Subject: Cordless pool cleaning robot for our garden range

Hello,

We sell garden and pool products under our own brand and have them made under contract. We'd like you to design a cordless robot that vacuums and scrubs the floor, walls and waterline of a private pool. We plan on 60,000 a year at a mid-range price. Cost matters, but so do returns. The contract maker must be able to build it from your drawings, with no adjusting by hand.

Our customers' pools are up to 80 m² and 2.5 m deep, with chlorinated water, sand, leaves and strong sun. One charge should last 1.5 hours and cover the floor at least twice. The robot should draw at least 10 m³/h, keep back grains of 0.2 mm and hold 1 kg of wet debris. It must be sealed to IP68 (IEC 60529) at full depth.

It has to work with the charger that we already supply: 12.6 V, 3 A, with a 5.5 x 2.5 mm barrel plug. Like the rest of that range, it is rated at 10.8 V and 65 W.

It should fit a space 420 mm long, 400 mm wide and 270 mm high, and weigh no more than 9 kg dry. People will lift it out with one hand, so the water must run out by itself as it leaves the pool. They should be able to empty the debris, and to renew whatever does the scrubbing, without tools.

No finger, a child's included, should reach the moving parts of the pump.

How you do all this is up to you. Please tell us plainly where a target is missed or still needs a test.

Kind regards,
Product management

## Design

## What the pool asks for

Climbing is the hardest case. On a wall the robot has only the force that presses it there, so it must weigh almost nothing in water. I aim for 1 N. At 2.5 m the water presses with 1,000 × 9.81 × 2.5 = 24.5 kPa on everything sealed. Out of the water, one hand lifts 8 kg of robot and 1 kg of debris: 9 × 9.81 = 88 N.

## Staying on the wall

One pump does two jobs. It draws water in through the floor and throws it out of the top, so jet and suction both press the robot to the wall. At 12 m³/h through the 54 mm duct, less the 13 mm hub, the jet gives ρQ²/A = 1,000 × 0.00333² / 0.00216 = 5.1 N. With suction I estimate 6.3 N. At a friction of 0.5 that allows 3.1 N of pull, against 1 N of weight and about 1.4 N of drag.

| Choice | Taken | Alternative, and why it loses |
|---|---|---|
| Grip | Two tracks, front wheels driven | Four bare wheels, two driven: half the press gives 1.6 N, and 2.4 N is needed |
| Dry space | One box for motors, battery and board | Separately sealed motors: the box displaces about 2.8 litres, and most of its 28 N of lift would have to come from foam |
| Scrubbing | Roller geared from the front wheels | Its own motor: another shaft seal, lead and driver |
| Pump | After the filter | Before the filter: leaves and grit pass the blades |

Four foam blocks add about 9 N of lift. Two steel plates low in the box trim the robot and help to keep it upright. Inside the box they displace no extra water, so their whole 3.4 N counts.

## Tracks, wheels and roller

Each side has a 36 mm gear motor giving 0.9 N m. Its 16-tooth pinion drives 48 teeth on the front wheel's hub, which leaves 2.4 N m at the wheel after losses. Over the track's radius of 77.75 mm that is 31 N a side, some of it used by the roller. The tracks slip long before the motors stall. At 22.5 rpm and a belt radius of 77.75 mm the robot runs at 11 m/min.

At the 3.9 N m peak the teeth carry 3.9 / 0.036 = 108 N. Over the 9.4 mm where they overlap, the pinion's teeth see 108 / (1.5 × 9.4 × 0.295) = 26 MPa, under half of acetal's yield strength of about 60 MPa. Their life at the rated 16 MPa is to be tested. The backlash of 0.3 mm lets a 0.2 mm grain through.

The tracks are moulded 4 mm short between centres, so they tension themselves and need no adjuster, provided that creep leaves enough pull, which has to be measured. The stretch is 8 / 880 = 0.9%. A 3 mm land round each rim runs in a gap in the track's teeth and guides it both ways. Each wheel turns on two plain bushes. At the rear wheels, 60 N of track pull and, at right angles to it, 22 N of weight give 64 / (2 × 12 × 9) = 0.3 MPa; the front ones also carry the gears' force.

An idler carries the drive on to the roller, which turns three times as fast as the wheel and in the same sense. Its fins move at 0.34 m/s against 0.18 m/s of travel, so they scrub. They reach 1 mm below the floor line.

## Water path and filter

Water enters a mouth 24 × 156 mm, at 0.74 m/s for 10 m³/h. It lifts a silicone flap that keeps debris in when the pump stops, and leaves the basket through about 0.04 m² of mesh windows. The basket's lower 100 mm hold about 1.7 litres, which takes 1 kg of wet leaves if they pack to 0.6 kg a litre. Seams of 0.4 mm round the lid and top panel, and of 0.8 mm between the two, with a sill and a rear baffle, limit the water that goes round the mesh.

The propeller has a 50 mm pitch and turns at 2,800 rpm. Pitch, speed and swept area multiply to 16.7 m³/h, so it must keep 60% of that to reach the target. Its motor gives 0.12 N m continuously and 0.3 N m at the limit, and its ball bearings take the thrust.

## Keeping the box dry

Depth helps the main joint: 24.5 kPa over about 106 × 206 mm presses the cover down with 535 N. A 3 mm silicone cord in a 2.3 mm groove is squeezed by 23%, and sixteen screws hold the flange. Each drive shaft has one greased lip seal. The pump's faster shaft has two.

Three sealed M8 sockets serve button, charger and light. They have different codings or pin counts, so none can be swapped. No plug on the board fits another's header either. No cable crosses a moving joint.

## Battery

The charger's 12.6 V means three lithium cells in series. Four strings of 3 Ah cells give 10.8 × 12 = 130 Wh. The pump motor stands over the pack and reaches up into a dome of the cover. Its terminals end 2.6 mm above the battery clamp.

## Materials and processes at 60,000 a year

This volume pays for moulds with slides, which save loose brackets and adjustment.

| Pieces | Material | Process and what it asks |
|---|---|---|
| Shell, top panel, side panels, wheel covers | ASA, for the sun | Injection moulded, 2.5 mm walls, drafted |
| Chassis | ABS, 3.5 mm | Injection moulded; side slides form rims and bearing bosses |
| Motor box and cover | PC-ABS, 4 mm | Injection moulded; slides form the drive seals' seats |
| Drive wheels, gears | Acetal | Injection moulded, gear and wheel in one |
| Tracks | TPU | Injection moulded as endless loops |
| Brush sleeves | EPDM | Compression moulded between slides |
| Basket | PP on polyester mesh | Moulded round die-cut cloth |
| Axles | Stainless 316 | Turned |
| Motor brackets, pump plate, trim weights | Coated steel | Stamped |
| Side floats, front floats | Closed-cell foam | Bead moulded; sawn, so length can correct the trim |

## Building and servicing

1. Fit pump motor, board and sockets in the cover, and weights, seals, drive motors and battery in the box. Plug in the leads with the cover held 100 mm above the box, close it, then add propeller and duct.
2. Fit scraper, drain flaps, side floats and panels to the chassis.
3. Hang the roller and screw in the sealed unit. Add front floats and basket.
4. Connect the three M8 plugs with the top held up, then screw the top down.
5. Add gears, axles, wheels and tracks, and snap on the covers.

The user opens one latch to lift out the basket. The brush sleeves peel off with the roller in place.

## Check against the brief

| Target | Verdict |
|---|---|
| 420 × 400 × 270 mm | Met: 372 × 360 × 240 mm |
| 9 kg dry | Met: 8 kg |
| 1.5 h, 65 W | Met by calculation. The controller holds the motors to 65 W together, and the pack lasts 10.8 × 12 / 65 = 1.99 h. A quarter of that is the reserve for ageing and an incomplete charge. Cells of 2.3 Ah would leave none: they last 1.53 h, or 1.48 h with all motors at rated current (6.2 A, 67 W). Above 100 Wh, transport rules are stricter, and this pack falls under them |
| Floor covered twice | To be tested. On one charge, 0.236 m of brush × 11 m/min × 119 min gives 309 m², 3.9 times 80 m² in perfect lanes; the 0.156 m mouth alone covers it 2.6 times. The walls come first and take their share: covering the floor twice needs 62 min by brush or 93 min by mouth, of the 119 min that 3 Ah cells give |
| 10 m³/h | To be tested; estimated 12 with a clean mesh |
| 0.2 mm grains | Mesh met, at 180 microns; missed at the seams, and at the basket's gaps of 0.4 mm under the lid's rib and about 0.6 mm round the mouth, which are all wider than the grains. All need a soft lip. Its section, its fixing and the force that it puts on lid and latch have still to be worked out, and its leakage to be tested |
| 1 kg of debris | Met by volume for sand, which fills less than 1 litre. Not shown for leaves: their packing has to be measured, and the basket enlarged if they lie looser |
| Walls and waterline | Missed with a load of sand, otherwise to be tested. Sand weighs about 6 N per kg under water, so little more than 0.1 kg uses up the 0.7 N to spare on a full pack. On a low pack the pull falls to about 2.1 N against 1.9 N. At the waterline the pump may draw air. The controller therefore does walls and waterline first, and the instructions ask for a full pack and an empty basket. The miss stays open: 1 kg of sand needs (6 − 0.7) / 0.5 = 10.6 N more press, or tracks with more grip. I have yet to ask you whether climbing with an empty basket is enough |
| IP68 at 2.5 m | To be tested, also with worn shaft seals |
| Charger | To be tested. Plug, voltage and current fit, but a diode behind the socket takes a little of the 12.6 V, so the pack may not fill completely; a MOSFET must then replace the diode |
| Drains when lifted | To be tested; six windows of 18 × 19 mm in plan behind two flaps |
| No tools for debris and brush | Met for debris; changing a sleeve by hand is to be tested |
| One-hand lift | To be tested. The handle's opening is 110 mm wide, because large hands are about 95 mm across and wouldn't fit one of 89 mm. It is 23.8 mm high; trials with wet hands must settle its height |
| No adjusting by hand | To be tested on a first batch. Moulded seats place the shafts, and the front floats are cut to one length for the batch |
| Fingers away from the pump | Met at nominal size only. The gaps in the grille, and those between the ribs under the duct, which are in reach with the lid open, are 5 mm, less than the 5.6 mm test finger for small children. Gaps of 10 mm would let it through to the blades, about 17 mm below the grille. Bars of 1 mm leave 2,190 mm² open, against 2,160 mm² in the duct. Twelve spokes tie them, and a rim ties the ribs' feet: a push of 10 N spreads two bars by 2 × 10 × 11.9³ / (192 × 2,200 × 0.246) = 0.3 mm, to 5.3 mm. Moulding tolerance and sun-warmed plastic have still to be worked out; if they use up the 0.3 mm left, the gaps must be narrowed. The pump also starts slowly, 20 s after the button |
| Mid-range price | Not costed. Parts, moulds, assembly and shipping have to be priced against a target that I need from you |
| Chlorine and sun | Not shown. Latch and drain springs, of 304 and 301 steel, can pit and should change to 316. The acetal gears and the PC lid need grades proven by ageing in chlorinated water and UV |

The small margin of grip on walls is the weak spot that I would settle first. The fine grille and the close ribs under the duct cost some flow, and with it grip: the ribs' 28 open gaps of 4.8 × 15 mm leave 2,020 mm², a little less than the duct's 2,160 mm².

The model that follows doesn't have the soft lips or the 316 springs yet. I'll hold its release until they are in.

design.py (build123d, millimetres) builds the pieces and their assembly, and ends with product, the parts list, where each made piece names the folder of its shop programs. Its other words: bodies: what moves as one, the first standing still; joins: how the copies of a body hold; joints: a tree, each at 0 in the pose drawn; stops: copies that meet at the end of a range; couples: gears, screws, belts and cables; rolls: how it runs on the floor; springs: their two ends; cables: drawn only; order: each copy with the way it comes from, and how far; show: about six seconds of the product at work; along: threaded on before the wire is fixed; limbs: a latch, tab or flap that bends as part of its piece; yearly: how many are made in a year; spec: the ratings, loads, sizes and flows of such a product; drives: what moves each axis; tools: tool points with their payload. Part 1 of 3:

FILE: design.py
"""Cordless tracked pool cleaner. The nose points to -x, the left side is at -y, the origin lies on the floor between the axles."""

from functools import cache
from math import acos, asin, atan2, cos, degrees, hypot, pi, radians, sin, sqrt, tan

from build123d import *


# ---- Running gear. Sizes named _W are distances from the centre plane.
WHEELBASE = 200
AXLE_Z = 86
FRONT, REAR = (-WHEELBASE / 2, AXLE_Z), (WHEELBASE / 2, AXLE_Z)
TRACK_W, TRACK_WIDTH = 140, 34
BAND_IN, BAND_OUT = 76.5, 79
LUG_ROOT, LUG_TIP, LUG_BEVEL = 5, 2, 4
COG_ROOT, COG_TIP, COG_H = 3.4, 2.2, 3
TRACK_TEETH, RUN_TEETH = 128, 29  # inner teeth round the loop, and along a straight run
RIM_TEETH = 71  # in the middle of the band, the wheel has the pitch of the unstretched track
TRACK_SHORT = 4  # the loop is moulded this much short between its centres: stretched on by 0.9 %, it pulls with about 30 N a run
LAND_W, LAND, LAND_PLAY = 162, 3, 0.6  # a land round each rim guides the track in a gap in its teeth
RIM_W, RIM_WIDTH, RIM_IN = 141, 33, 71
WEB_W, WEB = 154, 3.5
HUB_W, HUB_L, HUB_D = 148, 20, 20
WINDOW_R, WINDOW_ANGLE = (43, 53), 44  # inside the ring of the cover's hooks, which enter only their slots
FRONT_TURN, REAR_TURN = 360 / RIM_TEETH, 4.5 * 360 / RIM_TEETH
COVER_W, COVER_R, COVER_H, COVER_WALL = RIM_W + RIM_WIDTH, 76, 6, 2.5
PETALS, PETAL_FLOOR, WEDGE_FLOOR = 5, 0.8, 2.4
PETAL_TOP = [(4, 0, 9), (42, -25, 36), (68, -13, 7), (68, 13, 7), (42, 25, 36)]  # corners are x, y and radius
PETAL_LOW = [(20, 0, 10), (43, -17, 20), (60.5, -8, 6), (60.5, 8, 6), (43, 17, 20)]
WEDGE_TOP = [(35, -1.8, 1.3), (66, -7.5, 3.5), (66, 7.5, 3.5), (35, 1.8, 1.3)]
WEDGE_LOW = [(47, -1, 0.7), (62, -3.8, 2), (62, 3.8, 2), (47, 1, 0.7)]
HOOKS, HOOK_R, HOOK_WIDTH, HOOK_T, HOOK_ROOT, BARB, BARB_RAMP = 4, 60, 12, 2.4, 2.2, 0.8, 0.5
HOOK_NOSE, HOOK_POINT, SLOT_FLARE = 3, 2, 1.5  # the lead-in on each hook, which ends clear of the gears behind the wheel, and in its slot
HOOK_CATCH = WEB_W - 0.15 - COVER_W
PANEL_W, PANEL_H, PANEL_TIP, PANEL_ARC, PANEL_WALL = 176, 72.5, 67, 79.5, 2.5
PANEL_SKIRT_W, PANEL_POST_W, PANEL_POST_Z = 162, 152, (AXLE_Z - 42, AXLE_Z + 42)
PANEL_SPIGOT, PANEL_FOOT_W, PANEL_LEG, PANEL_SCREW_X = (5.8, 4), 135, 11, 35
AXLE_D, AXLE_PLAY, AXLE_BORE, AXLE_START_W, AXLE_END_W = 12, 0.12, 5, 130, 169.4
AXLE_RECESS, DRILL_POINT = (9, 12.5), 118  # the axle's foot goes over its screw's boss
RETAINER_D, RETAINER_T = 21, 3.5


def polar(centre, r, angle):
    return centre[0] + r * cos(radians(angle)), centre[1] + r * sin(radians(angle))


def bearing(a, b):
    return degrees(atan2(b[1] - a[1], b[0] - a[0]))


def along(line, z):
    """Where a line through two points (x, z) lies at that height."""
    (x0, z0), (x1, z1) = line
    return x0 + (x1 - x0) * (z - z0) / (z1 - z0)


# ---- Gear train in each front wheel: pinion, hub gear, idler, roller gear
MODULE, HUB_TEETH, PINION_TEETH, BACKLASH = 1.5, 48, 16, 0.3
GEAR_W, GEAR_WIDTH, JOURNAL_D, JOURNAL_PLAY = 138.4, 10, 14, 0.3
HUB_GEAR_W = 139  # 1 clear of the flange of the pinion's bush, and 0.6 with the wheel pushed in
HUB_GEAR_TURN = 180 / HUB_TEETH  # a tooth gap lies in line with each hook's slot
GEAR_RATIO = HUB_TEETH / PINION_TEETH
MESH_HUB, MESH_SMALL = MODULE * (HUB_TEETH + PINION_TEETH) / 2, MODULE * PINION_TEETH
ROLLER = (-138, 47)
ROLLER_REACH = hypot(ROLLER[0] - FRONT[0], ROLLER[1] - FRONT[1])
MOTOR_ANGLE = -10
MOTOR = polar(FRONT, MESH_HUB, MOTOR_ANGLE)
IDLER = polar(FRONT, MESH_HUB, bearing(FRONT, ROLLER) + degrees(acos((MESH_HUB**2 + ROLLER_REACH**2 - MESH_SMALL**2) / (2 * MESH_HUB * ROLLER_REACH))))
IDLER_PIN_D, IDLER_HEAD, IDLER_HEAD_H, IDLER_PIN_L = 6, 10, 2, 22
SHAFT_D, SHAFT_FLAT, SHAFT_START_W, SHAFT_END_W, SHAFT_TAPPED, SHAFT_DRILLED, CHAMFER = 8, 7, 0.5, 124.5, 7, 10, 0.5
SHAFT_FLAT_W, PINION_W, PINION_WEB = 68, 112, 3

# ---- Roller
FIN_PRESS = 1  # the floor bends each fin by this much; the fins then end flush with the tracks' front
FIN_R, FINS, FIN_ROOT, FIN_TIP = ROLLER[1] + FIN_PRESS, 20, 2, 1.2
FIN_SLITS, FIN_SLIT, FIRST_SLIT_W, SLIT_PITCH = 4, 1.2, 15, 27.5
CORE_R, CORE_WALL, CORE_W, CORE_L, FLANGE_R, FLANGE_T = 26.5, 2.6, 4.2, 120.6, 33, 2.5
CORE_HUB, CORE_KEYS, SLEEVE_WALL, SLEEVE_GRIP = (48, 88), (90, 180, 270), 2.5, 0.55
SLEEVE_SEAM, TAB_W, TAB_L, TAB_T, TAB_BARB = 1.2, (16, 47, 78, 109), 10, 2, 0.8  # tabs along both edges of the sleeve snap into the core
SUPPORT_T, SUPPORT_HUB_L, SUPPORT_SCREW_X = 7, 16, (-143, -124)

# ---- Chassis
TUB_WALL, FLOOR_Z, TUB_R, TUB_PARTING_Z, TUB_TOP_Z = 3.5, 14, 72, 75, 86.2
HOOD = [polar((-150, 97.5), 70, 115), (-150, 97.5), (-117, 97.5), (-88, 68.5), (-87, FLOOR_Z)]  # the wall behind and over the roller
CHEEK_IN_W, CHEEK_OUT_W, CHEEK_RIM_W, CHEEK_R, CHEEK_REAR_R, CHEEK_TOP_R = 125.5, 129.4, 139, 76, 78, 74
CHEEK_FRONT, HORN_Z = [(-138, AXLE_Z + CHEEK_TOP_R), (-153, 125), (-153, AXLE_Z)], 94
GEAR_SEAT_W, AXLE_SEAT_W = 137, 146.6
SHELL_SCREWS, SHELL_SEAT_W = [(FRONT[0], 147), (REAR[0], 147)], 135.8
INLET_X, INLET_HALF, INLET_LENGTH, INLET_TOP_Z = 76, 78, 24, 29
SCRAPER_X, SCRAPER_HALF, SCRAPER_SCREW_Y, SCRAPER_T, SCRAPER_BAR = 99, 104, (-90, -30, 30, 90), 2, (8, 204, 2)
SKID_Y, SKID_X = (-77, 0, 77), 130
GATE_PAD = (30, 0)
DRAIN_Y, DRAIN_HALF, DRAIN_PIVOT, DRAIN_RIBS, DRAIN_EAR, DRAIN_OPEN = 61, 39, (176.5, TUB_PARTING_Z), 6, 6, 30
COIL_R, COIL_WIRE, COIL_TURNS, COIL_PITCH, COIL_LEGS = 2.1, 0.5, 4, 0.6, ((7, 29), (9, 16))  # each leg's length and lean
SIDE_GUIDE_X, FRONT_GUIDE_Y, REAR_GUIDE_Y, GUIDE_T, GUIDE_PLAY, GUIDE_Z = (64, 96), 60, 14, 1.6, 0.8, (37, 62, 75)  # ribs that steer the basket onto the mouth
# Weights and floats leave the flooded robot about 1 N heavier than water. Jet and suction press it to a wall with 6.3 N (4.3 N on a low pack),
# and at a friction of 0.5 its tracks then pull 3.1 N (2.1 N) against that weight and 1.4 N (0.9 N) of drag.
FLOAT, FLOAT_AT = (44, 90, 54), (-119, 68)
SIDE_FLOAT, SIDE_FLOAT_W, SIDE_FLOAT_R = (92, 139), (139.5, 173), 83
HOOD_TOP_Z = HOOD[1][1] + TUB_WALL
FLOAT_TOP_Z = HOOD_TOP_Z + FLOAT[2]

# ---- Shell, top panel, lid and latch
SKIN = 2.5
ROOF = [(-120, 229.5), (-60, 230.5), (5, 224.5), (73, 205), (126, 176.5), (158, 144.5), (174, 114.5), (179.5, 75)]  # on the centre plane
ROOF_CROWN, HUMP_CROWN = 3000, 750
NOSE, NOSE_R, NOSE_BOW = (41, 55), 227, 1300
FLANKS = [(85, 146, 38), (115, 145, 37), (142, 144, 35), (165, 142.3, 33), (186, 138.5, 31), (207, 134.1, 29), (228, 129.7, 28), (246, 126, 27)]  # z, half width over the front axle, corner radius
FLANK_TAPER, SHELL_W, SKIRT_Z, SIDE_Z, GATE_LAND = 0.015, 139, 124, 139, 1.8
SKIRT_EDGE = [(-230, 0), (230, 0), (230, HORN_Z), (150, HORN_Z), (130, SIDE_Z, 10), (-150, SIDE_Z, 14), (-164, SKIRT_Z, 14), (-230, SKIRT_Z)]  # round all that lies under the shell
SEAM_GAP, LIP_T, RIM_WALL = 0.3, 3, 2.6  # the chassis's ledge, which closes the suction room along that edge
LIP_Z = SKIRT_Z - SEAM_GAP
SEAM_X, DECK_HALF, DECK_FRONT_X, GAP = 30, 123.5, -96.5, 0.4
DECK_GROW = 1  # top panel and lid follow the draft of the shell's opening, and leave a seam of 0.4
SILL, SILL_Y, SILL_T = 4.5, (68, 119), 2  # the top panel's step under the lid's front edge
TONGUE = [(-132, 55.5, 9), (-109, 66, 20), (DECK_FRONT_X, 80, 12)]  # the top panel's lap down the nose
HUMP = [(-118, 238), (-85, 239.5), (-50, 236.5), (-15, 231), (SEAM_X, 222.5), (45, 219)]
HUMP_SIDE = [(-90, 76, 229.5), (SEAM_X, 82, 218), (-90, 62, 237)]
HUMP_CORNER = [(-90, 76, 229.5), (-90, 62, 237), (-107, 56, 229.5)]
RECESS_FLOOR = [(-53, 46, 219.5), (SEAM_X, 56, 211)]
RECESS_LIP = (-73, 59, 238)
PAD = [(-36, 41, 224), (23, 48, 216)]
HANDLE_X, HANDLE_UNDER_Z, TUNNEL_X, TUNNEL_HALF, TRAY_Z = (-101, -73), 227, (-124, -53), 55.5, 199
GRIP_T = 3
TRAY_PILOTS = {-106: 23, -62: 23}  # x and depth
TRAY_SCREWS = [(x, s * 60) for x in TRAY_PILOTS for s in (-1, 1)]
DECK_SCREWS = [(x, s * y, z) for x, y, z in ((-89, 90, 214), (12, 116, 206)) for s in (-1, 1)]
PUMP_X, GRILLE_Z, GRILLE_TILT, GRILLE_D, GRILLE_BORE = -15, 226.5, 5, 66, 60
GRILLE_RINGS, GRILLE_BAR, GRILLE_HUB, SPOKES = (50.4, 38.4, 26.4, 14.4), 1, 2.4, 6  # gaps of 5 keep a child's finger out
COLLAR_Z, COLLAR_WALL = 212.5, 2.2  # under the grille, round the duct
SOCKET_AT, SOCKET_WELL, SOCKET_THREAD, CAP_D, CAP_H, CAP_RIBS = (-38, -95, 220.5), 34, 22, 28, 16, 30
CAP_PITCH, CAP_TAPPED, CAP_BORE_L, CAP_SEAL_D, CAP_SEAL_T = 1.5, 9.5, 12, 21, 2.5  # M22 x 1.5
TETHER_AT = (-14, -95)
BUTTON_AT, BUTTON, BUTTON_TOP_Z, BEZEL, BEZEL_H = (-37, 95, 221), (27, 24, 9), 230.5, 2.6, 0.9
BUTTON_TRAVEL, PLUNGER_TOP = 2.5, 5  # of the 16 mm push button
LIGHT_Z, LIGHT_L, LIGHT_WIDTH = 167, 50, 11
FIELD = [(0.37, 54, 8.3), (0.5, 62, 7.2), (0.62, 69, 5.8), (0.73, 75, 4.4), (0.82, 78, 3.2), (0.9, 80, 2.6)]  # the lid's sunk field: place along the roof, half width, depth
FIELD_END = (168.5, 124)
LID_EDGE_Z, LID_PIVOT, LID_OPEN = 88, (173.5, 89), 100
TAIL_FACE, TAIL_LEAN, TAIL_W, TAIL_Z = 18, 1, 120, (59, 150)  # the lid's tails: their face's distance from the hinge and its lean
STOP_D, STOP_L, STOP_R = 4, 16, 33  # the pins that they meet
LID_STOP = polar(LID_PIVOT, STOP_R, 180 + TAIL_LEAN - LID_OPEN + degrees(acos((TAIL_FACE + STOP_D / 2) / STOP_R)))
BAFFLE_X, BAFFLE_TOP_Z = 169.4, 117  # the rear wall carried up to the lid
LID_RIB = [(43.5, 112, 13), (160.5, 112, 13)], [(45.4, 110.1, 11), (157.3, 108.8, 11)]  # right-hand corners of its outer and inner face
POCKET_X, POCKET_HALF, POCKET_Z = (46, 74), (53.5, 37), 189
LATCH_PIVOT, LATCH_HALF, LATCH_END_X, LATCH_OPEN, CATCH_Z, CATCH_HALF = (36, 205), 53, 57, 20, 194, 38
LATCH_LIP, APRON_HALF, APRON_Z = 2.5, (47, 42), 192
LATCH_SEAT_Z, LATCH_STOP_X = 207.5, 39.6
SPRING_D, SPRING_WIRE, SPRING_FREE, SPRING_Z = 6, 0.6, 12, 195
PIN_D = 3

# ---- Basket
BASKET_WALL, BASKET_FLOOR_Z, BASKET_RIM, BASKET_UNDER_LID, BASKET_DIP_Z, MESH_T, MESH_CORNER, WINDOW_FLARE = 2, 25, 7, 9, 185, 0.3, 4, tan(radians(5))
BASKET_FRONT, BASKET_SIDE, BASKET_REAR = [(46.5, BASKET_FLOOR_Z), (43.5, 208)], [(103, BASKET_FLOOR_Z), (110.5, 208)], [(122, BASKET_FLOOR_Z), (155, 125)]
FRONT_MESH = [(-88, 26), (88, 26), (93, 146), (-93, 146)]
REAR_MESH = [(-88, 10), (88, 10), (91, 96), (-91, 96)]
SIDE_MESH = [(59, 10), (109, 10), (136, 93), (132, 116), (100, 141), (59, 160)]
THROAT_TOP_Z, THROAT_SCREW_Y, SHELF_HALF, BAR_X, BAR_SCREW_Y = 46, 91, 68, 54.5, (-60, 0, 60)
FLAP, FLAP_X, FLAP_T, GRID_Y, GRID_Z = (46, 170, 5), 18, 2, 27, 34  # two cross bars carry the flap under a full basket
MOUTH_FIT, FOOT_Y, FOOT_LEAD, FOOT_T = 2.7, 60, 5, 1.8  # the floor's opening round the mouth, and the feet that slope toward it

# ---- Sealed drive unit
BOX_X, BOX_LENGTH, BOX_HALF, BOX_WALL, BOX_CORNER = -31, 104, 102, 4, 8
BOX_FOOT_D, BOX_FOOT_H, PILOT_PLAY = 10, 4, 0.1  # the rear feet stand in pilots, which put the motors in line with their bushes
BOX_Z, BOX_FLANGE_Z, BOX_TOP_Z, BOX_FLANGE, FLANGE_H = FLOOR_Z + TUB_WALL + BOX_FOOT_H, 104, 142, 11, 4.5
BOX_FEET = [(x, s * y) for x, y in ((-58, 44), (-4, 88)) for s in (-1, 1)]
BUFFER_Y, BUFFER_Z = 91, (132, 139)  # ribs on the cover that take the suction on the basket
WEIGHT, WEIGHT_X, WEIGHT_Z, WEIGHT_CORNER, WEIGHT_HOLE_D, WEIGHT_SCREW_Y = (44, 130, 4), -51.5, 29.5, 5, 10, 20  # two plates in the dry box
WEIGHT_HOLES = [(WEIGHT_HOLE_D, (x - WEIGHT_X, y)) for x, y in BOX_FEET[:2]] + [(4.6, (0, s * WEIGHT_SCREW_Y)) for s in (-1, 1)]
BOX_SCREWS = [(BOX_X + s * 58.5, y) for s in (-1, 1) for y in (-84, -42, 0, 42, 84)] + [(x, s * 108.5) for s in (-1, 1) for x in (-73.5, -32, 10)]
CORD, GROOVE = 3, (3.8, 2.3)
MOTOR_W, MOTOR_D, GEARBOX_L, MOTOR_CAN_L, MOTOR_PCD, PILOT_D, PILOT_L = 94, 36, 33, 42, 28, 12, 7
BRACKET_T, BRACKET_HALF, BRACKET_FOOT, BRACKET_Z, BRACKET_SCREW_X, BRACKET_SCREW_W = 2, 25.5, 15, 38, 21.5, 85
SEAL_W, SEAL_L, DRIVE_SEAL_D, PUMP_SEAL_D = 103.5, 7, 22, 16  # DIN 3760 lip seals
PUMP_Z, PUMP_D, PUMP_L, PUMP_PCD, PUMP_SHAFT_D, PUMP_FLAT, PUMP_SHAFT_END_Z = 156, 50, 62, 28, 6, 5, 203
DOME, DOME_TOP_Z, PUMP_PLATE, PUMP_SCREWS = (62, 100, 14), 171, (48, 74, 6), [(x, y) for x in (-15, 15) for y in (-30, 30)]
DUCT_Z, DUCT_TOP_Z, DUCT_BORE, DUCT_WALL, DUCT_POST_Y = 188, 219, 54, 3, 41
GUARD_RIBS, GUARD_R, GUARD_T, GUARD_ROOT_H, GUARD_GAP, GUARD_RIM_H = 32, (30.5, 34.9, 36.4), 1.4, 7, 0.5, 1.5  # ribs from the duct's mouth down to the box's dome, 5 apart, and the rim round their feet
PROP_Z, PROP_D, PROP_HUB, PROP_HUB_L, PROP_PITCH, BLADES, BLADE_SPAN, BLADE_T = 191, 52, 13, 16, 50, 3, 90, 2.2
BATTERY, BATTERY_X, PAD_T, CLAMP_SCREW_Y, CLAMP_FOOT_Z = (38, 136, 56), -4.8, 5, 78, 37  # twelve 18650 cells
BATTERY_PAD = (36, 130, 4)
BOARD, BOARD_CORNER, BOARD_AT, BOARD_T, BOARD_HOLES = (88, 64), 3, (BOX_X, 64, 129), 1.6, [(x, y) for x in (-39, 39) for y in (-27, 8)]
PLUGS = {  # no lead fits another's header: place on the board, size when mated, and distance of the poles
    "battery": ((34, 25), (10.2, 5.2, 17.5), 5), "pump": ((19, 25), (10.2, 5.2, 17.5), 5), "charge": ((-12, 24), (7.9, 8.5, 16.5), 3.96),
    "left motor": ((-26, -24), (12.4, 5.8, 9.8), 7.5), "right motor": ((-10, -24), (5.9, 4.5, 8), 2), "button": ((-24, 25), (7.4, 5.8, 9.8), 2.5), "light": ((-36, 25), (9.9, 5.8, 9.8), 2.5),
}
PLUG_HOLES = {"battery": 1.8, "pump": 1.8, "charge": 1.7}
BULKHEADS, BULKHEAD_Z = {"light": (-66, -80), "button": (-36, -80), "charge": (-6, -80)}, BOX_TOP_Z - 1  # M8 panel sockets

# ---- Screws and their holes: ISO 7049 tapping screws, ISO 7045 machine screws
HEADS = {2.9: (5.5, 2.4), 3.5: (6.6, 2.9), 4.2: (8, 3.5), 3: (5.6, 2.4)}
PILOT = {2.9: 2.3, 3.5: 2.8, 4.2: 3.3}
CLEAR = {2.9: 3.3, 3.5: 3.9, 4.2: 4.6, 3: 3.4}
DRAFT = tan(radians(0.7))
SIDES = (-1, 1)
CUT, KEEP = Mode.SUBTRACT, Mode.INTERSECT


# ======== Shapes that several pieces use


def outline(corners, z=0, grow=0):
    """A wire at height z round counter-clockwise corners (x, y, radius), grown outward."""
    points, edges, ends = [Vector(c[0], c[1], z) for c in corners], [], []
    for k, corner in enumerate(corners):
        a, b = (points[k] - points[k - 1]).normalized(), (points[(k + 1) % len(points)] - points[k]).normalized()
        turn, out = atan2(a.cross(b).Z, a.dot(b)), Vector(a.Y + b.Y, -a.X - b.X).normalized()
        tip = points[k] + out * grow / cos(turn / 2)
        r = max(corner[2] + (grow if turn > 0 else -grow), 0.3) if len(corner) > 2 and corner[2] else 0
        reach = r * tan(abs(turn) / 2)
        ends.append((tip - a * reach, tip + (b - a).normalized() * r * (1 / cos(turn / 2) - 1) if r else None, tip + b * reach))
    for k, (start, middle, end) in enumerate(ends):
        if middle is not None:
            edges.append(Edge.make_three_point_arc(start, middle, end))
        edges.append(Edge.make_line(end, ends[(k + 1) % len(ends)][0]))
    return Wire(edges)


def oblong(length, width, r=0, at=(0, 0)):
    return [(at[0] + a * length / 2, at[1] + b * width / 2, r) for a, b in ((-1, -1), (1, -1), (1, 1), (-1, 1))]


def slab(corners, z0, z1, grow=0, draft=0):
    """The outline from z0 to z1; with draft it narrows toward z1."""
    if not draft:
        return Solid.extrude(Face(outline(corners, z0, grow)), (0, 0, z1 - z0))
    foot, top, sides = outline(corners, z0, grow), outline(corners, z1, grow - draft * abs(z1 - z0)), []
    for a, b in zip(foot.edges(), top.edges()):
        if a.geom_type == GeomType.LINE:
            sides.append(Face(Wire.make_polygon([a @ 0, a @ 1, b @ 1, b @ 0])))
        elif hypot(*list(a.arc_center - b.arc_center)[:2]) < 1e-6:
            sides.append(Face.revolve(Edge.make_line(a @ 0, b @ 0), degrees(a.length / a.radius), Axis(a.arc_center, (a % 0).cross(a % 1))))
        else:
            sides.append(Face.make_surface_from_curves(a, b))
    return Solid(Shell([Face(foot), Face(top), *sides]))


def across(corners, y0, y1, grow=0):
    """An outline in x and z, from y0 to y1."""
    return Plane.XZ * slab(corners, -y0, -y1, grow)


def brick(x0, x1, y0, y1, z0, z1):
    return Solid.make_box(abs(x1 - x0), abs(y1 - y0), abs(z1 - z0), Plane((min(x0, x1), min(y0, y1), min(z0, z1))))


def turned(corners, at=(0, 0)):
    """An outline in radius and z, revolved about an upright axis."""
    return Pos(*at) * Solid.revolve(Plane.XZ * Face(outline(corners)), 360, Axis.Z)


def post(d, z0, z1, at=(0, 0), draft=DRAFT):
    """A round boss or core pin that is d across at z1 and widens toward z0."""
    return turned([(0, z0), (d / 2 + draft * abs(z1 - z0), z0), (d / 2, z1), (0, z1)], at)


def bore(d, z0, z1, at=(0, 0), lead=0):
    """A straight hole or pin; lead widens its mouth at z0."""
    mouth = [(d / 2 + lead, z0), (d / 2, z0 + (lead if z1 > z0 else -lead))] if lead else [(d / 2, z0)]
    return turned([(0, z0), *mouth, (d / 2, z1), (0, z1)], at)


def cored(d, z0, z1, at=(0, 0), lead=0.3):
    """The hole that a tapered core pin leaves: d across at half its depth, with a lead-in at z0."""
    taper, way = 0.8 * DRAFT * abs(z1 - z0) / 2, 1 if z1 > z0 else -1
    return turned([(0, z0), (d / 2 + taper + lead, z0), (d / 2 + taper, z0 + way * lead), (d / 2 - taper, z1), (0, z1)], at)


def d_bore(d, flat, z0, z1):
    """A cored hole with a flat on its +x side, which has these sizes at its bottom, z1."""
    return post(d, z0, z1, draft=0.8 * DRAFT) - slab(oblong(d, 2 * d, 0, (flat, 0)), z1, z0, 0, 0.8 * DRAFT)


def outward(side, at, w=0, angle=0):
    """The place at x, z on that side whose +z points away from the centre plane, turned from +x toward +z."""
    return Location(Plane((at[0], side * w, at[1]), x_dir=(cos(radians(angle)), 0, sin(radians(angle))), z_dir=(0, side, 0)))


def both(shape):
    return [shape, shape.mirror(Plane.XZ)]


def facets(faces, inside, grow=0):
    """The convex body round a point that planes through three points each, and their mirror images, enclose."""
    body = brick(-250, 250, -200, 200, -20, 300)
    for points in faces:
        for side in SIDES:
            a, b, c = (Vector(x, side * y, z) for x, y, z in points)
            normal = (b - a).cross(c - a).normalized()
            normal *= -1 if normal.dot(Vector(inside) - a) > 0 else 1
            body = body.split(Plane(a + normal * grow, z_dir=normal), Keep.BOTTOM)
            if abs(normal.Y) < 1e-9:
                break
    return body


def level(a, b):
    """Three points of the plane that runs across the robot through two points in x and z."""
    return [(a[0], 0, a[-1]), (a[0], 10, a[-1]), (b[0], 0, b[-1])]


def blended(body, r):
    """A convex body with all its inner edges rounded."""
    return body.fillet(r, [e for e in body.edges() if -19 < e.center().Z < 299 and abs(e.center().X) < 249 and abs(e.center().Y) < 199])


def crowned(profile, radius, inset):
    """All that lies under a centre-line profile which is swept sideways on that radius."""
    line = Edge.make_spline([Vector(x, 0, z) for x, z in profile])
    points = [line @ (k / 24) + (line % (k / 24)).cross(Vector(0, -inset, 0)) for k in range(25)]
    feet = [points[-1], Vector(points[-1].X, 0, 60), Vector(points[0].X, 0, 60), points[0]]
    face = Face(Wire([Edge.make_spline(points), *(Edge.make_line(a, b) for a, b in zip(feet, feet[1:]))]))
    axis, sweep = Axis((0, 0, profile[0][1] - radius), (1, 0, 0)), degrees(180 / radius)
    return Solid.revolve(face.rotate(axis, -sweep), 2 * sweep, axis)


@cache
def roof(inset):
    """All that lies under the roof, which runs on forward past the nose."""
    return crowned([(-200, 222), *ROOF], ROOF_CROWN, inset)


def nose_x(z, inset=0):
    return NOSE[0] - sqrt((NOSE_R - inset) ** 2 - (z - NOSE[1]) ** 2)


def flank_section(z, half, corner, inset):
    """A level wire round the bowed nose and the sides."""
    r, tip = corner - inset, nose_x(z, inset)
    y = half - inset - FLANK_TAPER * (tip + r - FRONT[0]) - r
    swing = asin(y / (NOSE_BOW - r))
    x = tip + NOSE_BOW - (NOSE_BOW - r) * cos(swing)
    start, end = 180 - degrees(swing), 90 - degrees(FLANK_TAPER)
    a, b, c = (polar((x, y), r, angle) for angle in (start, (start + end) / 2, end))
    d = (200, c[1] - FLANK_TAPER * (200 - c[0]))
    a, b, c, d, A, B, C, D = (Vector(p[0], s * p[1], z) for s in SIDES for p in (a, b, c, d))
    arc, line = Edge.make_three_point_arc, Edge.make_line
    return Wire([line(d, D), line(D, C), arc(C, B, A), arc(A, (tip, 0, z), a), arc(a, b, c), line(c, d)])


@cache
def flanks(inset):
    """The nose and the leaning sides."""
    return Solid.make_loft([flank_section(*section, inset) for section in FLANKS])


@cache
def hull(inset):
    """The shell's outer body, or what lies that far inside it."""
    return (flanks(inset) & roof(inset) & slab(oblong(500, 2 * SHELL_W), 80, 250, -inset + DRAFT * 14, DRAFT)).solid()


def deck_plan(rear_x):
    half = [(rear_x, DECK_HALF, 0), (DECK_FRONT_X, DECK_HALF, 22), *TONGUE[::-1]]
    return half + [(x, -y, r) for x, y, r in half[::-1]]


def under_grille(depth):
    return Pos(PUMP_X, 0, GRILLE_Z - depth) * Rot(0, GRILLE_TILT, 0) * brick(-60, 60, -60, 60, -60, 0)


@cache
def deck(inset):
    """The top panel's outer body, or what lies that far inside it: roof, handle arch, recess, grille pad and two wells."""
    (x0, y0, z0), (x1, y1, z1) = PAD
    hump = crowned(HUMP, HUMP_CROWN, inset) & facets([HUMP_SIDE, HUMP_CORNER, level((0, 205), (1, 205))], (-50, 0, 225), -inset)
    recess = facets([level(*RECESS_FLOOR), [*RECESS_FLOOR, RECESS_LIP], level(RECESS_LIP, (RECESS_LIP[0] + 4, 219))], (0, 0, 240), inset)
    pad = facets([level(*PAD), [*PAD, (x1, y1 + 4, z1 - 4)], level(PAD[0], (x0 - 4, z0 - 4)), level(PAD[1], (x1 + 3, z1 - 4)), level((0, 195), (1, 195))], (0, 0, 210), -inset)
    with BuildPart() as body:
        add([roof(inset), hump])
        add(flanks(inset), mode=KEEP)
        add(blended(recess, 4 + inset), mode=CUT)
        add(blended(pad, 4 - inset) & brick(-60, SEAM_X - 1, -54, 54, 200, 240))
        add(post(SOCKET_WELL + 2 * inset, 240, SOCKET_AT[2] - inset, SOCKET_AT[:2], 2 * DRAFT), mode=CUT)
        add(slab(oblong(*BUTTON, BUTTON_AT), BUTTON_AT[2] - inset, 240, 0.5 + inset, -2 * DRAFT), mode=CUT)
    return body.part


@cache
def lid_form(inset):
    """The lid's outer body, or what lies that far inside it: the roof with its sunk field and finger pocket."""
    line, sections = Edge.make_spline([Vector(x, 0, z) for x, z in ROOF]), []
    for place, half, depth in FIELD:
        down = (line % place).cross(Vector(0, -1, 0))
        low, high, half = line @ place + down * (depth + inset), line @ place - down * 4, half + inset / 3
        flare = Vector(0, 1.4 * (depth + inset + 4), 0)
        sections.append(Wire.make_polygon([low - (0, half, 0), low + (0, half, 0), high + (0, half, 0) + flare, high - (0, half, 0) - flare]))
    field = Solid.make_loft(sections) & facets([level(FIELD_END, (FIELD_END[0] - 10, FIELD_END[1] + 6))], (150, 0, 200), inset)
    (x0, x1), (y0, y1) = POCKET_X, POCKET_HALF
    sides = [level((x0, POCKET_Z), (x1, POCKET_Z + 2)), level((x0, POCKET_Z), (x0 - 0.3, 210)), level((x1, 199), (x1 - 9, POCKET_Z + 1)), [(x0, y0, 208), (x1, y1, 199), (x0, y0 - 4, POCKET_Z)]]
    with BuildPart() as body:
        add(roof(inset))
        add([field, facets([*sides, level((0, 225), (1, 225))], (55, 0, 205), inset)], mode=CUT)
    return body.part


def light_slot(grow, draft=0):
    """The upright slot in the nose, along x."""
    return Plane.YZ * slab(oblong(LIGHT_WIDTH, LIGHT_L, LIGHT_WIDTH / 2 - 0.2, (0, LIGHT_Z)), -172, -120, grow, draft)


def nose_band(outer, inner):
    return outward(1, NOSE) * (bore(2 * (NOSE_R - outer), -20, 20) - bore(2 * (NOSE_R - inner), -21, 21))


# ======== Covers


def make_shell():
    outer = hull(0)
    top = outer.faces().filter_by(GeomType.REVOLUTION).sort_by(SortBy.AREA)[-1]
    with BuildPart() as shell:
        add(outer.fillet(2.5, [e for e in top.edges() if e.center().Z > 100]))
        add(hull(SKIN), mode=CUT)
        # ledge and screw cups under the top panel and the lid
        ledge = slab(deck_plan(112), 160, 250, GAP + 2, -DRAFT) & (roof(1.2) - roof(2 * SKIN + 0.2))
        add((ledge & flanks(1.2)) - brick(-150, 0, -70, 70, 150, 260))
        add(slab(deck_plan(200), 70, 250, -4), mode=CUT)
        for x, y, z in DECK_SCREWS:  # two ribs tie each cup to the wall, since the handle lifts the robot by them
            ties = [oblong(40, 1.6, 0, (x - 20, y + e * 5.5)) if x < 0 else oblong(1.6, 30, 0, (x + e * 5.5, y + 15 * y / abs(y))) for e in SIDES]
            add([post(15, 235, z - SKIN, (x, y)) & roof(SKIN + 1), *(slab(tie, z - SKIN, 235, 0, -0.8 * DRAFT) & hull(1.2) for tie in ties)])
        add(slab(deck_plan(200), 250, 70, GAP + 1.3, DRAFT * 0.75) - (roof(SKIN + 0.1) & brick(-100, 113, -150, 150, 0, 260) - brick(-150, 0, -70, 70, 0, 260)), mode=CUT)
        add([h for x, y, z in DECK_SCREWS for h in (post(10.2, 240, z, (x, y)), bore(CLEAR[4.2], z - 5, z + 1, (x, y)))], mode=CUT)
        # ribs that hold the floats down
        add([slab(oblong(34, 2.2, 0, (FLOAT_AT[0] - 12, s * FLOAT_AT[1])), FLOAT_TOP_Z + 0.2, 235, -0.35, -DRAFT * 0.75) & flanks(1.2) for s in SIDES])
        add(across(SKIRT_EDGE, -220, 220), mode=CUT)
        split(bisect_by=Plane.YZ.offset(nose_x(SKIRT_Z + GATE_LAND)))  # a flat for the gate
        add([outward(s, at) * bore(CLEAR[3.5], 130, 145) for s in SIDES for at in SHELL_SCREWS], mode=CUT)
        add([outward(s, LID_STOP) * bore(STOP_D + 0.6, 130, 145) for s in SIDES], mode=CUT)  # the way in for the lid's stop pins
        add(light_slot(-1.5), mode=CUT)
    return shell.part


def light_place():
    """The flat back of the nose window; z points inward, y up the nose."""
    angle = 180 - degrees(asin((LIGHT_Z - NOSE[1]) / (NOSE_R - SKIN)))
    x, z = polar(NOSE, NOSE_R - SKIN - 0.1, angle)
    return Plane((x, 0, z), x_dir=(0, 1, 0), z_dir=(-cos(radians(angle)), 0, -sin(radians(angle))))


def make_nose_window():
    with BuildPart() as window:
        add(light_slot(0) & nose_band(-1.2, -0.05))
        add(light_slot(-1.6, DRAFT) & nose_band(-0.5, 2 * SKIN))
        split(bisect_by=light_place(), keep=Keep.BOTTOM)
    return window.part


def make_top_panel():
    (front, rear), (grip_front, grip_rear) = TUNNEL_X, HANDLE_X
    tunnel = oblong(rear - front, 2 * TUNNEL_HALF, 7, ((front + rear) / 2, 0))
    with BuildPart() as panel:
        add(deck(0) & slab(deck_plan(SEAM_X - DECK_GROW), 190, 250, DECK_GROW))
        add(deck(SKIN), mode=CUT)
        # the hand's way under the handle, with a lip on each side of the grip
        way = slab(tunnel, TRAY_Z - 1, 250, 0, DRAFT)
        lips = [slab(oblong(2.2, 2 * TUNNEL_HALF + 2, 0, (x, 0)), HANDLE_UNDER_Z, 250, 0, -DRAFT) for x in (grip_front + 1.5, (grip_front + grip_rear) / 2, grip_rear - 1)]
        grip = slab(oblong(grip_rear - grip_front, 120, 0, ((grip_front + grip_rear) / 2, 0)), HANDLE_UNDER_Z - 1, 260, -0.15, -DRAFT)
        ribs = (slab(tunnel, TRAY_Z, 250, 1.8, -DRAFT) - slab(tunnel, TRAY_Z - 1, 251, -0.3, DRAFT)).fuse(*lips, *(post(6.2, 250, TRAY_Z, at) for at in TRAY_SCREWS))
        add(ribs & deck(1.2))
        add(way - grip, mode=CUT)
        add([cored(PILOT[2.9], TRAY_Z, TRAY_Z + TRAY_PILOTS[x], (x, y)) for x, y in TRAY_SCREWS], mode=CUT)
        # rear lip with the catch for the latch, and bosses for the shell's screws
        lip = across([(SEAM_X - 2.6, CATCH_Z + 2), (SEAM_X - 0.4, CATCH_Z + 0.3), (SEAM_X - 0.15, 215), (SEAM_X - 2.9, 215)], -CATCH_HALF - 4, CATCH_HALF + 4)
        lip += slab(oblong(2.2, 226, 0, (SEAM_X - 1.5, 0)), 205, 230, 0, -DRAFT)
        add(lip.fuse(*(post(9, 240, z, (x, y)) for x, y, z in DECK_SCREWS)) & deck(1.2))
        add([cored(PILOT[4.2], z, z + 12, (x, y)) for x, y, z in DECK_SCREWS], mode=CUT)
        # steps that close the seam under the lid and before the latch
        sill = (brick(SEAM_X - 1, SEAM_X, *SILL_Y, 200, 230) & roof(1.2)) + (brick(SEAM_X - 1, SEAM_X + SILL, *SILL_Y, 200, 230) & lid_form(SKIN + GAP))
        add(both(sill - lid_form(SKIN + GAP + SILL_T)))
        add(across([(SEAM_X - 1, 202), (SEAM_X + 1, 202), (SEAM_X + 1, 204), (SEAM_X, 210), (SEAM_X - 1, 210)], 1 - LATCH_HALF, LATCH_HALF - 1))
        # outlet grille
        add((post(GRILLE_D - 1, 205, 232, (PUMP_X, 0), 0.06) & under_grille(0)) - deck(SKIN - 0.3))
        add(post(GRILLE_BORE + 2 * COLLAR_WALL + 0.4, 230, COLLAR_Z, (PUMP_X, 0)) & deck(1.2))
        add([post(GRILLE_BORE, 200, 235, (PUMP_X, 0)), post(GRILLE_BORE, COLLAR_Z - 1, COLLAR_Z + 1.5, (PUMP_X, 0), 0.7)], mode=CUT)
        with BuildSketch(Plane.XY.offset(215)) as bars:
            with Locations((PUMP_X, 0)):
                end = GRILLE_BORE / 2 + 1
                for start, turn in ((GRILLE_HUB / 4, 0), ((GRILLE_RINGS[2] - GRILLE_BAR) / 2, 180 / SPOKES)):  # every second spoke starts at the third ring
                    with PolarLocations((start + end) / 2, SPOKES, turn):
                        Rectangle(end - start, GRILLE_BAR)
                add([Face(Wire.make_circle(d / 2), [Wire.make_circle(d / 2 - GRILLE_BAR)]) for d in GRILLE_RINGS])
                Circle(GRILLE_HUB / 2)
        add((extrude(amount=20, mode=Mode.PRIVATE) & under_grille(0.2)) - under_grille(3.15))
        # the raised rim of the button's well, and holes for socket, tether and button
        well = slab(oblong(*BUTTON, BUTTON_AT), BUTTON_AT[2], 240, 0.55, -2 * DRAFT)
        add((slab(oblong(*BUTTON, BUTTON_AT), BUTTON_AT[2], 232, BEZEL + 1.2, 0.15) & (roof(-BEZEL_H) - roof(1.2))) - well)
        add([bore(SOCKET_THREAD + 0.3, 210, 230, SOCKET_AT[:2]), slab(oblong(3.6, 10, 1.2, TETHER_AT), 235, 215, 0, DRAFT), bore(16.2, 210, 230, BUTTON_AT[:2])], mode=CUT)
    return panel.part


def make_handle_tray():
    (front, rear), half = TUNNEL_X, TUNNEL_HALF
    with BuildPart() as tray:
        add(slab(oblong(rear - front, 2 * half, 7, ((front + rear) / 2, 0)), TRAY_Z, TRAY_Z - SKIN, 2))
        add([slab(oblong(11, 11, 4, (x, y)), TRAY_Z, TRAY_Z - SKIN) for x, y in TRAY_SCREWS])
        add(slab(oblong(rear - front, 2 * half, 7, ((front + rear) / 2, 0)), TRAY_Z, TRAY_Z + 1.2, -0.3))  # the floor that the fingers meet
        add([bore(CLEAR[2.9], TRAY_Z - 5, TRAY_Z + 1, at) for at in TRAY_SCREWS], mode=CUT)
    return tray.part


def make_handle_grip():
    """It closes the handle's ribs, and is what the fingers bear on."""
    (front, rear), z = HANDLE_X, HANDLE_UNDER_Z
    with BuildPart() as grip:
        add(slab(oblong(rear - front - 1, 2 * TUNNEL_HALF - 3, 3, ((front + rear) / 2, 0)), z, z - GRIP_T, 0, DRAFT))
        fillet(grip.faces().sort_by(Axis.Z)[0].edges(), 2.2)
        add([slab(oblong(1.6, 70, 0, ((front + rear) / 2 + e * 2.2, 0)), z, z + 1.5) for e in SIDES])  # astride the middle rib
    return grip.part


def make_lid():
    x0, half = POCKET_X[0], POCKET_HALF[0]
    edge = [(SEAM_X + 0.8, DECK_HALF + DECK_GROW), (145, DECK_HALF + DECK_GROW / 2), (182, DECK_HALF)]
    with BuildPart() as lid:
        add(lid_form(0) & slab([(x, -y) for x, y in edge] + edge[::-1], LID_EDGE_Z, 250))
        add(lid_form(SKIN), mode=CUT)
        # a rib closes on the basket's rim, so that all water passes the mesh
        outer, inner = ([(x, -y, r) for x, y, r in half_plan] + half_plan[::-1] for half_plan in LID_RIB)
        add((slab(outer, 222, 110, 0, 0.8 * DRAFT) & lid_form(1.2)) - basket_top(-GAP) - slab(inner, 222, 110, 0, -0.8 * DRAFT))
        # seat of the latch: cheeks for its pins, a peg for its spring and a stop
        add([c & lid_form(1.2) for c in both(slab(oblong(15, 2.6, 0, (x0 - 7, half + 1.2)), LATCH_PIVOT[1] - 5, 225, 0, -DRAFT))])
        add([brick(20, x0 - SKIN - 0.35, -half, half, 180, 230), brick(20, x0 + 2, -half, half, LATCH_SEAT_Z, 230)], mode=CUT)
        add(Plane.YZ * post(SPRING_D - 2, x0 - 1, x0 - 5, (0, SPRING_Z), 0.05))
        add(both(slab(oblong(x0 - 1 - LATCH_STOP_X, 2.2, 0, ((x0 - 1 + LATCH_STOP_X) / 2, 20)), LATCH_SEAT_Z - 1.5, POCKET_Z - 1, 0.2, DRAFT)))
        add(outward(1, LATCH_PIVOT) * bore(PIN_D + 0.25, -half - 4, half + 4), mode=CUT)
        # hinge lugs, with tails that swing up against the stop pins
        (x, z), (low, high) = LID_PIVOT, TAIL_Z
        face_x = lambda at: x - TAIL_FACE / cos(radians(TAIL_LEAN)) - (at - z) * tan(radians(TAIL_LEAN))
        tail = [(face_x(low), low), (162, low), (166.4, 74), (167.2, TUB_TOP_Z + 0.4), (x, TUB_TOP_Z + 0.4), (x + 3.5, z), (x + 3.5, high), (face_x(high), high)]
        lug = across(tail, 100, DECK_HALF) & slab(oblong(100, 2 * (DECK_HALF - TAIL_W), 0, (x, DECK_HALF)), low, high, 0, -0.8 * DRAFT) & (roof(1.2) + brick(0, x, 0, 200, 0, z))
        add(both(lug + outward(1, LID_PIVOT) * bore(6.8, TAIL_W + 0.1, CHEEK_IN_W + 0.3)))
        add(outward(1, LID_PIVOT) * bore(PIN_D + 0.25, -130, 130), mode=CUT)
    return lid.part


def make_latch():
    (x, z), front, end = LATCH_PIVOT, SEAM_X + 1.8, LATCH_END_X
    plan = [(front, -LATCH_HALF, 2), (end - 10, -LATCH_HALF, 4), (end, -24, 60), (end, 24, 60), (end - 10, LATCH_HALF, 4), (front, LATCH_HALF, 2)]
    with BuildPart() as latch:
        add(slab(plan, LATCH_SEAT_Z + 0.05, LATCH_SEAT_Z + 3.4, 0, 0.15))
        hook = [(SEAM_X + 1.2, POCKET_Z), (front + 2.2, POCKET_Z), (front + 2.5, LATCH_SEAT_Z + 1), (front + 0.2, LATCH_SEAT_Z + 1), (front, LATCH_SEAT_Z + 0.05), (front - 0.2, CATCH_Z - 1.35), (SEAM_X - 2.4, CATCH_Z + 1.6), (SEAM_X - 2.8, CATCH_Z + 0.6)]
        add(across(hook, -CATCH_HALF, CATCH_HALF))
        add(both(across([(x - 3.4, z - 3.4, 3), (x + 3.4, z - 3.4, 3), (x + 3.6, LATCH_SEAT_Z + 1), (x - 3.6, LATCH_SEAT_Z + 1)], LATCH_HALF - 4.6, LATCH_HALF - 0.6)))
        # a lip for the fingers along the rear edge, and an apron down the pocket's front
        under, (top, foot) = LATCH_SEAT_Z + 0.1, APRON_HALF
        lip = slab(plan, under, under - LATCH_LIP, -0.05, 2 * DRAFT) - slab(plan, under + 1, under - LATCH_LIP - 1, -2, -2 * DRAFT)
        apron = Plane.YZ * slab([(-foot, APRON_Z, 6), (foot, APRON_Z, 6), (top, under), (-top, under)], POCKET_X[0], end)
        add([lip & apron & brick(POCKET_X[0] + 2, end, -top, top, APRON_Z, under), apron & slab(oblong(2.2, 3 * top, 0, (POCKET_X[0] + 2, 0)), under, APRON_Z - 1, 0, DRAFT)])
        # three ribs seat the spring
        seat = [(0, SPRING_Z + SPRING_D / 2 + 0.2), *((s * (SPRING_D / 2 + 1), SPRING_Z - SPRING_D / 2) for s in SIDES)]
        add([slab(oblong(3.6, 1.6, 0, (front + 3.2, y)), under, low, 0, DRAFT) for y, low in seat])
        add([outward(s, LATCH_PIVOT) * bore(PIN_D - 0.06, LATCH_HALF - 6, LATCH_HALF + 1) for s in SIDES], mode=CUT)
    return latch.part


def make_button_cap():
    top, skirt = BUTTON_TOP_Z - BUTTON_AT[2], BUTTON_TRAVEL + 0.5
    with BuildPart() as cap:
        add(slab(oblong(*BUTTON), skirt, top, 0, 2 * DRAFT))
        fillet(cap.faces().sort_by(Axis.Z)[-1].edges(), 2.2)
        add(slab(oblong(*BUTTON), skirt - 1, top - 2, -1.6, 2 * DRAFT), mode=CUT)
        add(post(11.4, top - 1, PLUNGER_TOP))  # a ring that stands on the switch's plunger
        add(post(7.4, PLUNGER_TOP, top - 2), mode=CUT)
    return cap.part


def socket_cap_blank():
    with BuildPart() as blank:
        add(turned([(0, 0), (CAP_D / 2 - 0.8, 0), (CAP_D / 2 - 1.1, CAP_H - 2, 1.5), (2.2, CAP_H - 1.5), (2, CAP_H), (0, CAP_H)]))
        with PolarLocations(CAP_D / 2 - 1, CAP_RIBS):
            add(post(1.6, 0, CAP_H - 4))
        add(post(SOCKET_THREAD - CAP_PITCH - 0.4, 0, CAP_BORE_L), mode=CUT)
    return blank.part


def make_socket_cap():
    with BuildPart() as cap:
        add(socket_cap_blank())
        add([bore(SOCKET_THREAD - CAP_PITCH, 0, CAP_BORE_L), bore(SOCKET_THREAD, 0, CAP_TAPPED)], mode=CUT)  # tapped, not moulded on an unscrewing core
    return cap.part


def make_cap_seal():
    with BuildPart() as seal:
        with BuildSketch():
            Circle(CAP_SEAL_D / 2)
        extrude(amount=CAP_SEAL_T)
    return seal.part


def cover_dome(inset):
    rim, top = COVER_R - inset, COVER_H - inset
    crown = Edge.make_three_point_arc((0, 0, top), (33, 0, top - 0.25), (66, 0, top - 1))
    shoulder = Edge.make_spline([Vector(66, 0, top - 1), Vector(rim - 0.05, 0, 1)], [Vector(1, 0, -0.03), Vector(0.3, 0, -1)])
    feet = [Vector(rim - 0.05, 0, 1), Vector(rim, 0, 0), *([Vector(rim, 0, -6), Vector(0, 0, -6)] if inset else [Vector(0, 0, 0)]), Vector(0, 0, top)]
    return Solid.revolve(Face(Wire([crown, shoulder, *(Edge.make_line(a, b) for a, b in zip(feet, feet[1:]))])), 360, Axis.Z)


def cover_recesses(wall):
    """Five petals with a wedge between each two, or the backs that lie a wall behind them."""
    petal = Solid.make_loft([outline(PETAL_LOW, PETAL_FLOOR - wall, wall / 3), outline(PETAL_TOP, COVER_H + 0.3 - wall, wall / 3)], ruled=True)
    wedge = Solid.make_loft([outline(WEDGE_LOW, WEDGE_FLOOR - wall, wall / 2), outline(WEDGE_TOP, COVER_H - wall, wall / 2)], ruled=True)
    return [Rot(0, 0, 360 / PETALS * (k + half)) * shape for k in range(PETALS) for half, shape in ((0, petal), (0.5, wedge))]


def make_wheel_cover():
    catch, tip, end, half = HOOK_CATCH, HOOK_R + BARB + 0.1, HOOK_CATCH - HOOK_NOSE, HOOK_WIDTH / 2
    point = [(HOOK_POINT - half, end), (half - HOOK_POINT, end), (half, catch), (half, 5), (-half, 5), (-half, catch)]
    hook = [(HOOK_R - HOOK_T + 0.2, end), (HOOK_R - 0.4, end), (tip, catch - BARB_RAMP - 0.5), (tip, catch - BARB_RAMP), (HOOK_R, catch), (HOOK_R, -HOOK_ROOT - 1.5), (tip, -HOOK_ROOT - 0.1), (tip + 0.1, 4), (HOOK_R - HOOK_T - 0.2, 4)]
    with BuildPart() as cover:
        add(cover_dome(0))
        add(cover_dome(COVER_WALL), mode=CUT)
        add(cover_recesses(COVER_WALL))
        with PolarLocations(0, HOOKS):  # snap hooks that hold about 60 N, on ramps of 60 degrees that let go when the rim is prised
            add(across(hook, -HOOK_WIDTH, HOOK_WIDTH) & slab(oblong(200, HOOK_WIDTH), 5, end - 1, 0, DRAFT) & Plane.YZ * slab(point, 0, COVER_R))
        add(cover_recesses(0), mode=CUT)
    return cover.part


def panel_form(inset, edge=PANEL_SKIRT_W):
    """The waisted side panel, with a raised bead along each wheel; z runs outward from the centre plane."""
    r, top = PANEL_ARC + inset, PANEL_W - inset
    plan = oblong(2 * PANEL_TIP, 2 * PANEL_H)
    rims = [turned([(r - 1.1, 110), (PANEL_ARC + 14, 110), (PANEL_ARC + 14, top - 0.5), (PANEL_ARC + 4.8, top + 2), (r, top + 2, 0 if inset else 1.4)], (x, 0)) for x in (FRONT[0], REAR[0])]
    middle = brick(-80, 80, -80, 80, 110, top).cut(*(bore(2 * PANEL_ARC + 16, 100, 190, (x, 0)) for x in (FRONT[0], REAR[0])))
    return middle.fuse(*rims) & slab(plan, edge - bool(inset), 190, -inset, DRAFT)


def make_side_panel():
    posts, (spigot, spigot_l), foot = [(0, z - AXLE_Z) for z in PANEL_POST_Z], PANEL_SPIGOT, PANEL_FOOT_W
    with BuildPart() as panel:
        add(panel_form(0))
        # two legs at the waist, whose feet are screwed on from outside, behind the wheels
        add(panel_form(0, foot) & slab(oblong(100, PANEL_LEG), foot, PANEL_SKIRT_W + 1, 0, -DRAFT))
        add(slab(oblong(2 * PANEL_SCREW_X + PANEL_LEG, PANEL_LEG, PANEL_LEG / 2 - 1), foot, foot + PANEL_WALL))
        add([panel_form(PANEL_WALL), panel_form(PANEL_WALL, foot) & brick(-50, 50, -PANEL_LEG, PANEL_LEG, foot - 1, PANEL_SKIRT_W)], mode=CUT)
        add([bore(CLEAR[3.5], foot - 1, foot + 4, (s * PANEL_SCREW_X, 0)) for s in SIDES], mode=CUT)
        # two posts, whose spigots find the chassis's
        tip = PANEL_POST_W - spigot_l
        add([post(7.6, PANEL_W - 1, PANEL_POST_W, at) for at in posts] + [turned([(0, tip), (spigot / 2 - 0.5, tip), (spigot / 2, tip + 1), (spigot / 2, PANEL_POST_W), (0, PANEL_POST_W)], at) for at in posts])
        add([cored(2.8, tip, PANEL_W - PANEL_WALL, at, 0.1) for at in posts], mode=CUT)
    return panel.part

def make_side_float():
    """It fills the waist behind a side panel, on the panel's two posts; z runs outward from the centre plane."""
    inner, outer = SIDE_FLOAT_W
    with BuildPart() as block:
        add(slab(oblong(*SIDE_FLOAT), inner, outer, 0, DRAFT))
        add([post(2 * SIDE_FLOAT_R, outer, inner, (x, 0)) for x in (FRONT[0], REAR[0])] + [post(9.6, inner, outer, (0, z - AXLE_Z)) for z in PANEL_POST_Z], mode=CUT)
    return block.part


def track_stations():
    """The place of each inner tooth, with +y pointing out of the loop; the pitch is even along the middle of the band, which keeps its length as it bends."""
    reach, middle, count, half = (WHEELBASE - TRACK_SHORT) / 2, (BAND_IN + BAND_OUT) / 2, TRACK_TEETH // 2, []
    for k in range(count):
        way = (k - RUN_TEETH / 2) * (2 * reach + pi * middle) / count
        x = max(-reach, min(way, reach))
        turn = degrees((way - x) / middle)
        half.append(Location(polar((x, 0), BAND_IN, 90 - turn), -turn))
    return half + [Rot(0, 0, 180) * place for place in half]


def make_track():
    """In TPU of 90 Shore A, as it is moulded; the wheels stretch it to their centres."""
    band, lug, centres = BAND_OUT - BAND_IN, AXLE_Z - BAND_IN, WHEELBASE - TRACK_SHORT
    gap, half = LAND_W - TRACK_W, (LAND + LAND_PLAY) / 2
    with BuildPart() as tread:
        with BuildSketch():
            Polygon((-LUG_ROOT / 2 - 0.3, band - 1), (LUG_ROOT / 2 + 0.3, band - 1), (LUG_TIP / 2, lug), (-LUG_TIP / 2, lug), align=None)
        extrude(amount=TRACK_WIDTH)
        split(bisect_by=Plane((0, lug, TRACK_WIDTH - LUG_BEVEL), z_dir=(0, LUG_BEVEL, lug - band - 1)), keep=Keep.BOTTOM)
    with BuildPart() as track:
        with BuildSketch():
            SlotCenterToCenter(centres, 2 * BAND_OUT)
            SlotCenterToCenter(centres, 2 * BAND_IN, mode=CUT)
        extrude(amount=TRACK_WIDTH)
        for start, end in ((0, gap - half), (gap + half, TRACK_WIDTH)):
            with BuildSketch(Plane.XY.offset(start)):
                with Locations(track_stations()):
                    Polygon((-COG_TIP / 2, -COG_H), (COG_TIP / 2, -COG_H), (COG_ROOT / 2 + 0.1, 0.5), (-COG_ROOT / 2 - 0.1, 0.5), align=None)
            extrude(amount=end - start)
        with Locations(track_stations()[::2]):
            add(tread.part)
    return track.part


# ======== Chassis


def cheek_outline(inset):
    """The side wall's outline round both axles; the shell's edge cuts off its top."""
    r, rear_r = CHEEK_R - inset, CHEEK_REAR_R - inset
    rear = polar(REAR, rear_r, 8)
    with BuildSketch() as wall:
        with BuildLine():
            ThreePointArc(polar(FRONT, r, 90), polar(FRONT, r, 180), polar(FRONT, r, 270))
            Line(polar(FRONT, r, 270), polar(REAR, r, 270))
            ThreePointArc(polar(REAR, r, 270), polar(REAR, (r + rear_r) / 2 + 0.4, 315), rear)
            Polyline(rear, (rear[0] - 10, AXLE_Z + r), polar(FRONT, r, 90))
        make_face()
    return wall.face()


def cheek_wall():
    """The side wall, with the part that stands up inside the shell; z runs outward from the centre plane."""
    with BuildPart() as wall:
        extrude(cheek_outline(0), CHEEK_OUT_W, dir=(0, 0, 1))
        add(slab(SKIRT_EDGE, 0, CHEEK_OUT_W, -SEAM_GAP), mode=KEEP)
        with BuildSketch():
            with BuildLine():
                ThreePointArc(*(polar(REAR, CHEEK_TOP_R, angle) for angle in (0, 45, 90)))
                Polyline(polar(REAR, CHEEK_TOP_R, 90), *CHEEK_FRONT, polar(REAR, CHEEK_TOP_R, 0))
            make_face()
        extrude(amount=CHEEK_OUT_W, dir=(0, 0, 1))
    return wall.part


def cheek_rim(inset, w0, w1, draft):
    """The outer or inner face of the rim, which runs round the wall and along the shell's edge."""
    steps = ((w0, inset), (w1, inset + draft * (w1 - w0)))
    return Solid.make_loft([Pos(0, 0, w) * cheek_outline(k).outer_wire() for w, k in steps], ruled=True) & slab(SKIRT_EDGE, w0, w1, -SEAM_GAP - inset, draft)


def trough(inset):
    """All that lies over the hood, floor and rear wall, that far inside their outer face."""
    r, bottom = TUB_R - inset, FLOOR_Z + inset
    hood = outline([*HOOD, (0, FLOOR_Z), (0, 300), (HOOD[0][0], 300)], 0, -inset).vertices()
    hood = sorted(((v.X, v.Y) for v in hood if v.X < -50 and v.Y < 200), key=lambda p: p[0])
    top = polar(REAR, r, degrees(asin((TUB_PARTING_Z - AXLE_Z) / r)))
    lean = 2 * DRAFT * (1 if inset else -1) * (250 - TUB_PARTING_Z)
    with BuildSketch() as room:
        with BuildLine():
            Polyline(top, (top[0] + lean, 250), (hood[0][0], 250), *hood, (REAR[0], bottom))
            ThreePointArc((REAR[0], bottom), polar(REAR, r, 315), top)
        make_face()
    return Plane.XZ * Solid.extrude(Pos(0, 0, -200) * room.face(), (0, 0, 400))


def cheek_in(z):
    return CHEEK_IN_W + DRAFT * (z - FLOOR_Z)


def between_cheeks(upper, grow=0):
    """The room between the side walls, which opens upward inside the tub and downward under it."""
    if upper:
        return slab(oblong(600, 2 * cheek_in(-40)), -40, 260, grow, -DRAFT)
    return slab(oblong(600, 2 * (CHEEK_IN_W + 2)), -40, 260, grow, DRAFT)


def over_tub(inset):
    """The trough, carried on level in front of the hood's lip and behind the rear wall."""
    return trough(inset).fuse(brick(-290, -150, -200, 200, LIP_Z, 250), brick(160, 290, -200, 200, TUB_PARTING_Z, 250))


def drain_knuckles():
    """Each knuckle is two fingers, one over and one under the pin: y0, y1 and whether it is the upper."""
    return [(s * (DRAIN_Y + e * (DRAIN_HALF + a)), s * (DRAIN_Y + e * (DRAIN_HALF + a + 3.6)), a < 1) for s in SIDES for e in SIDES for a in (0.4, 4.4)]
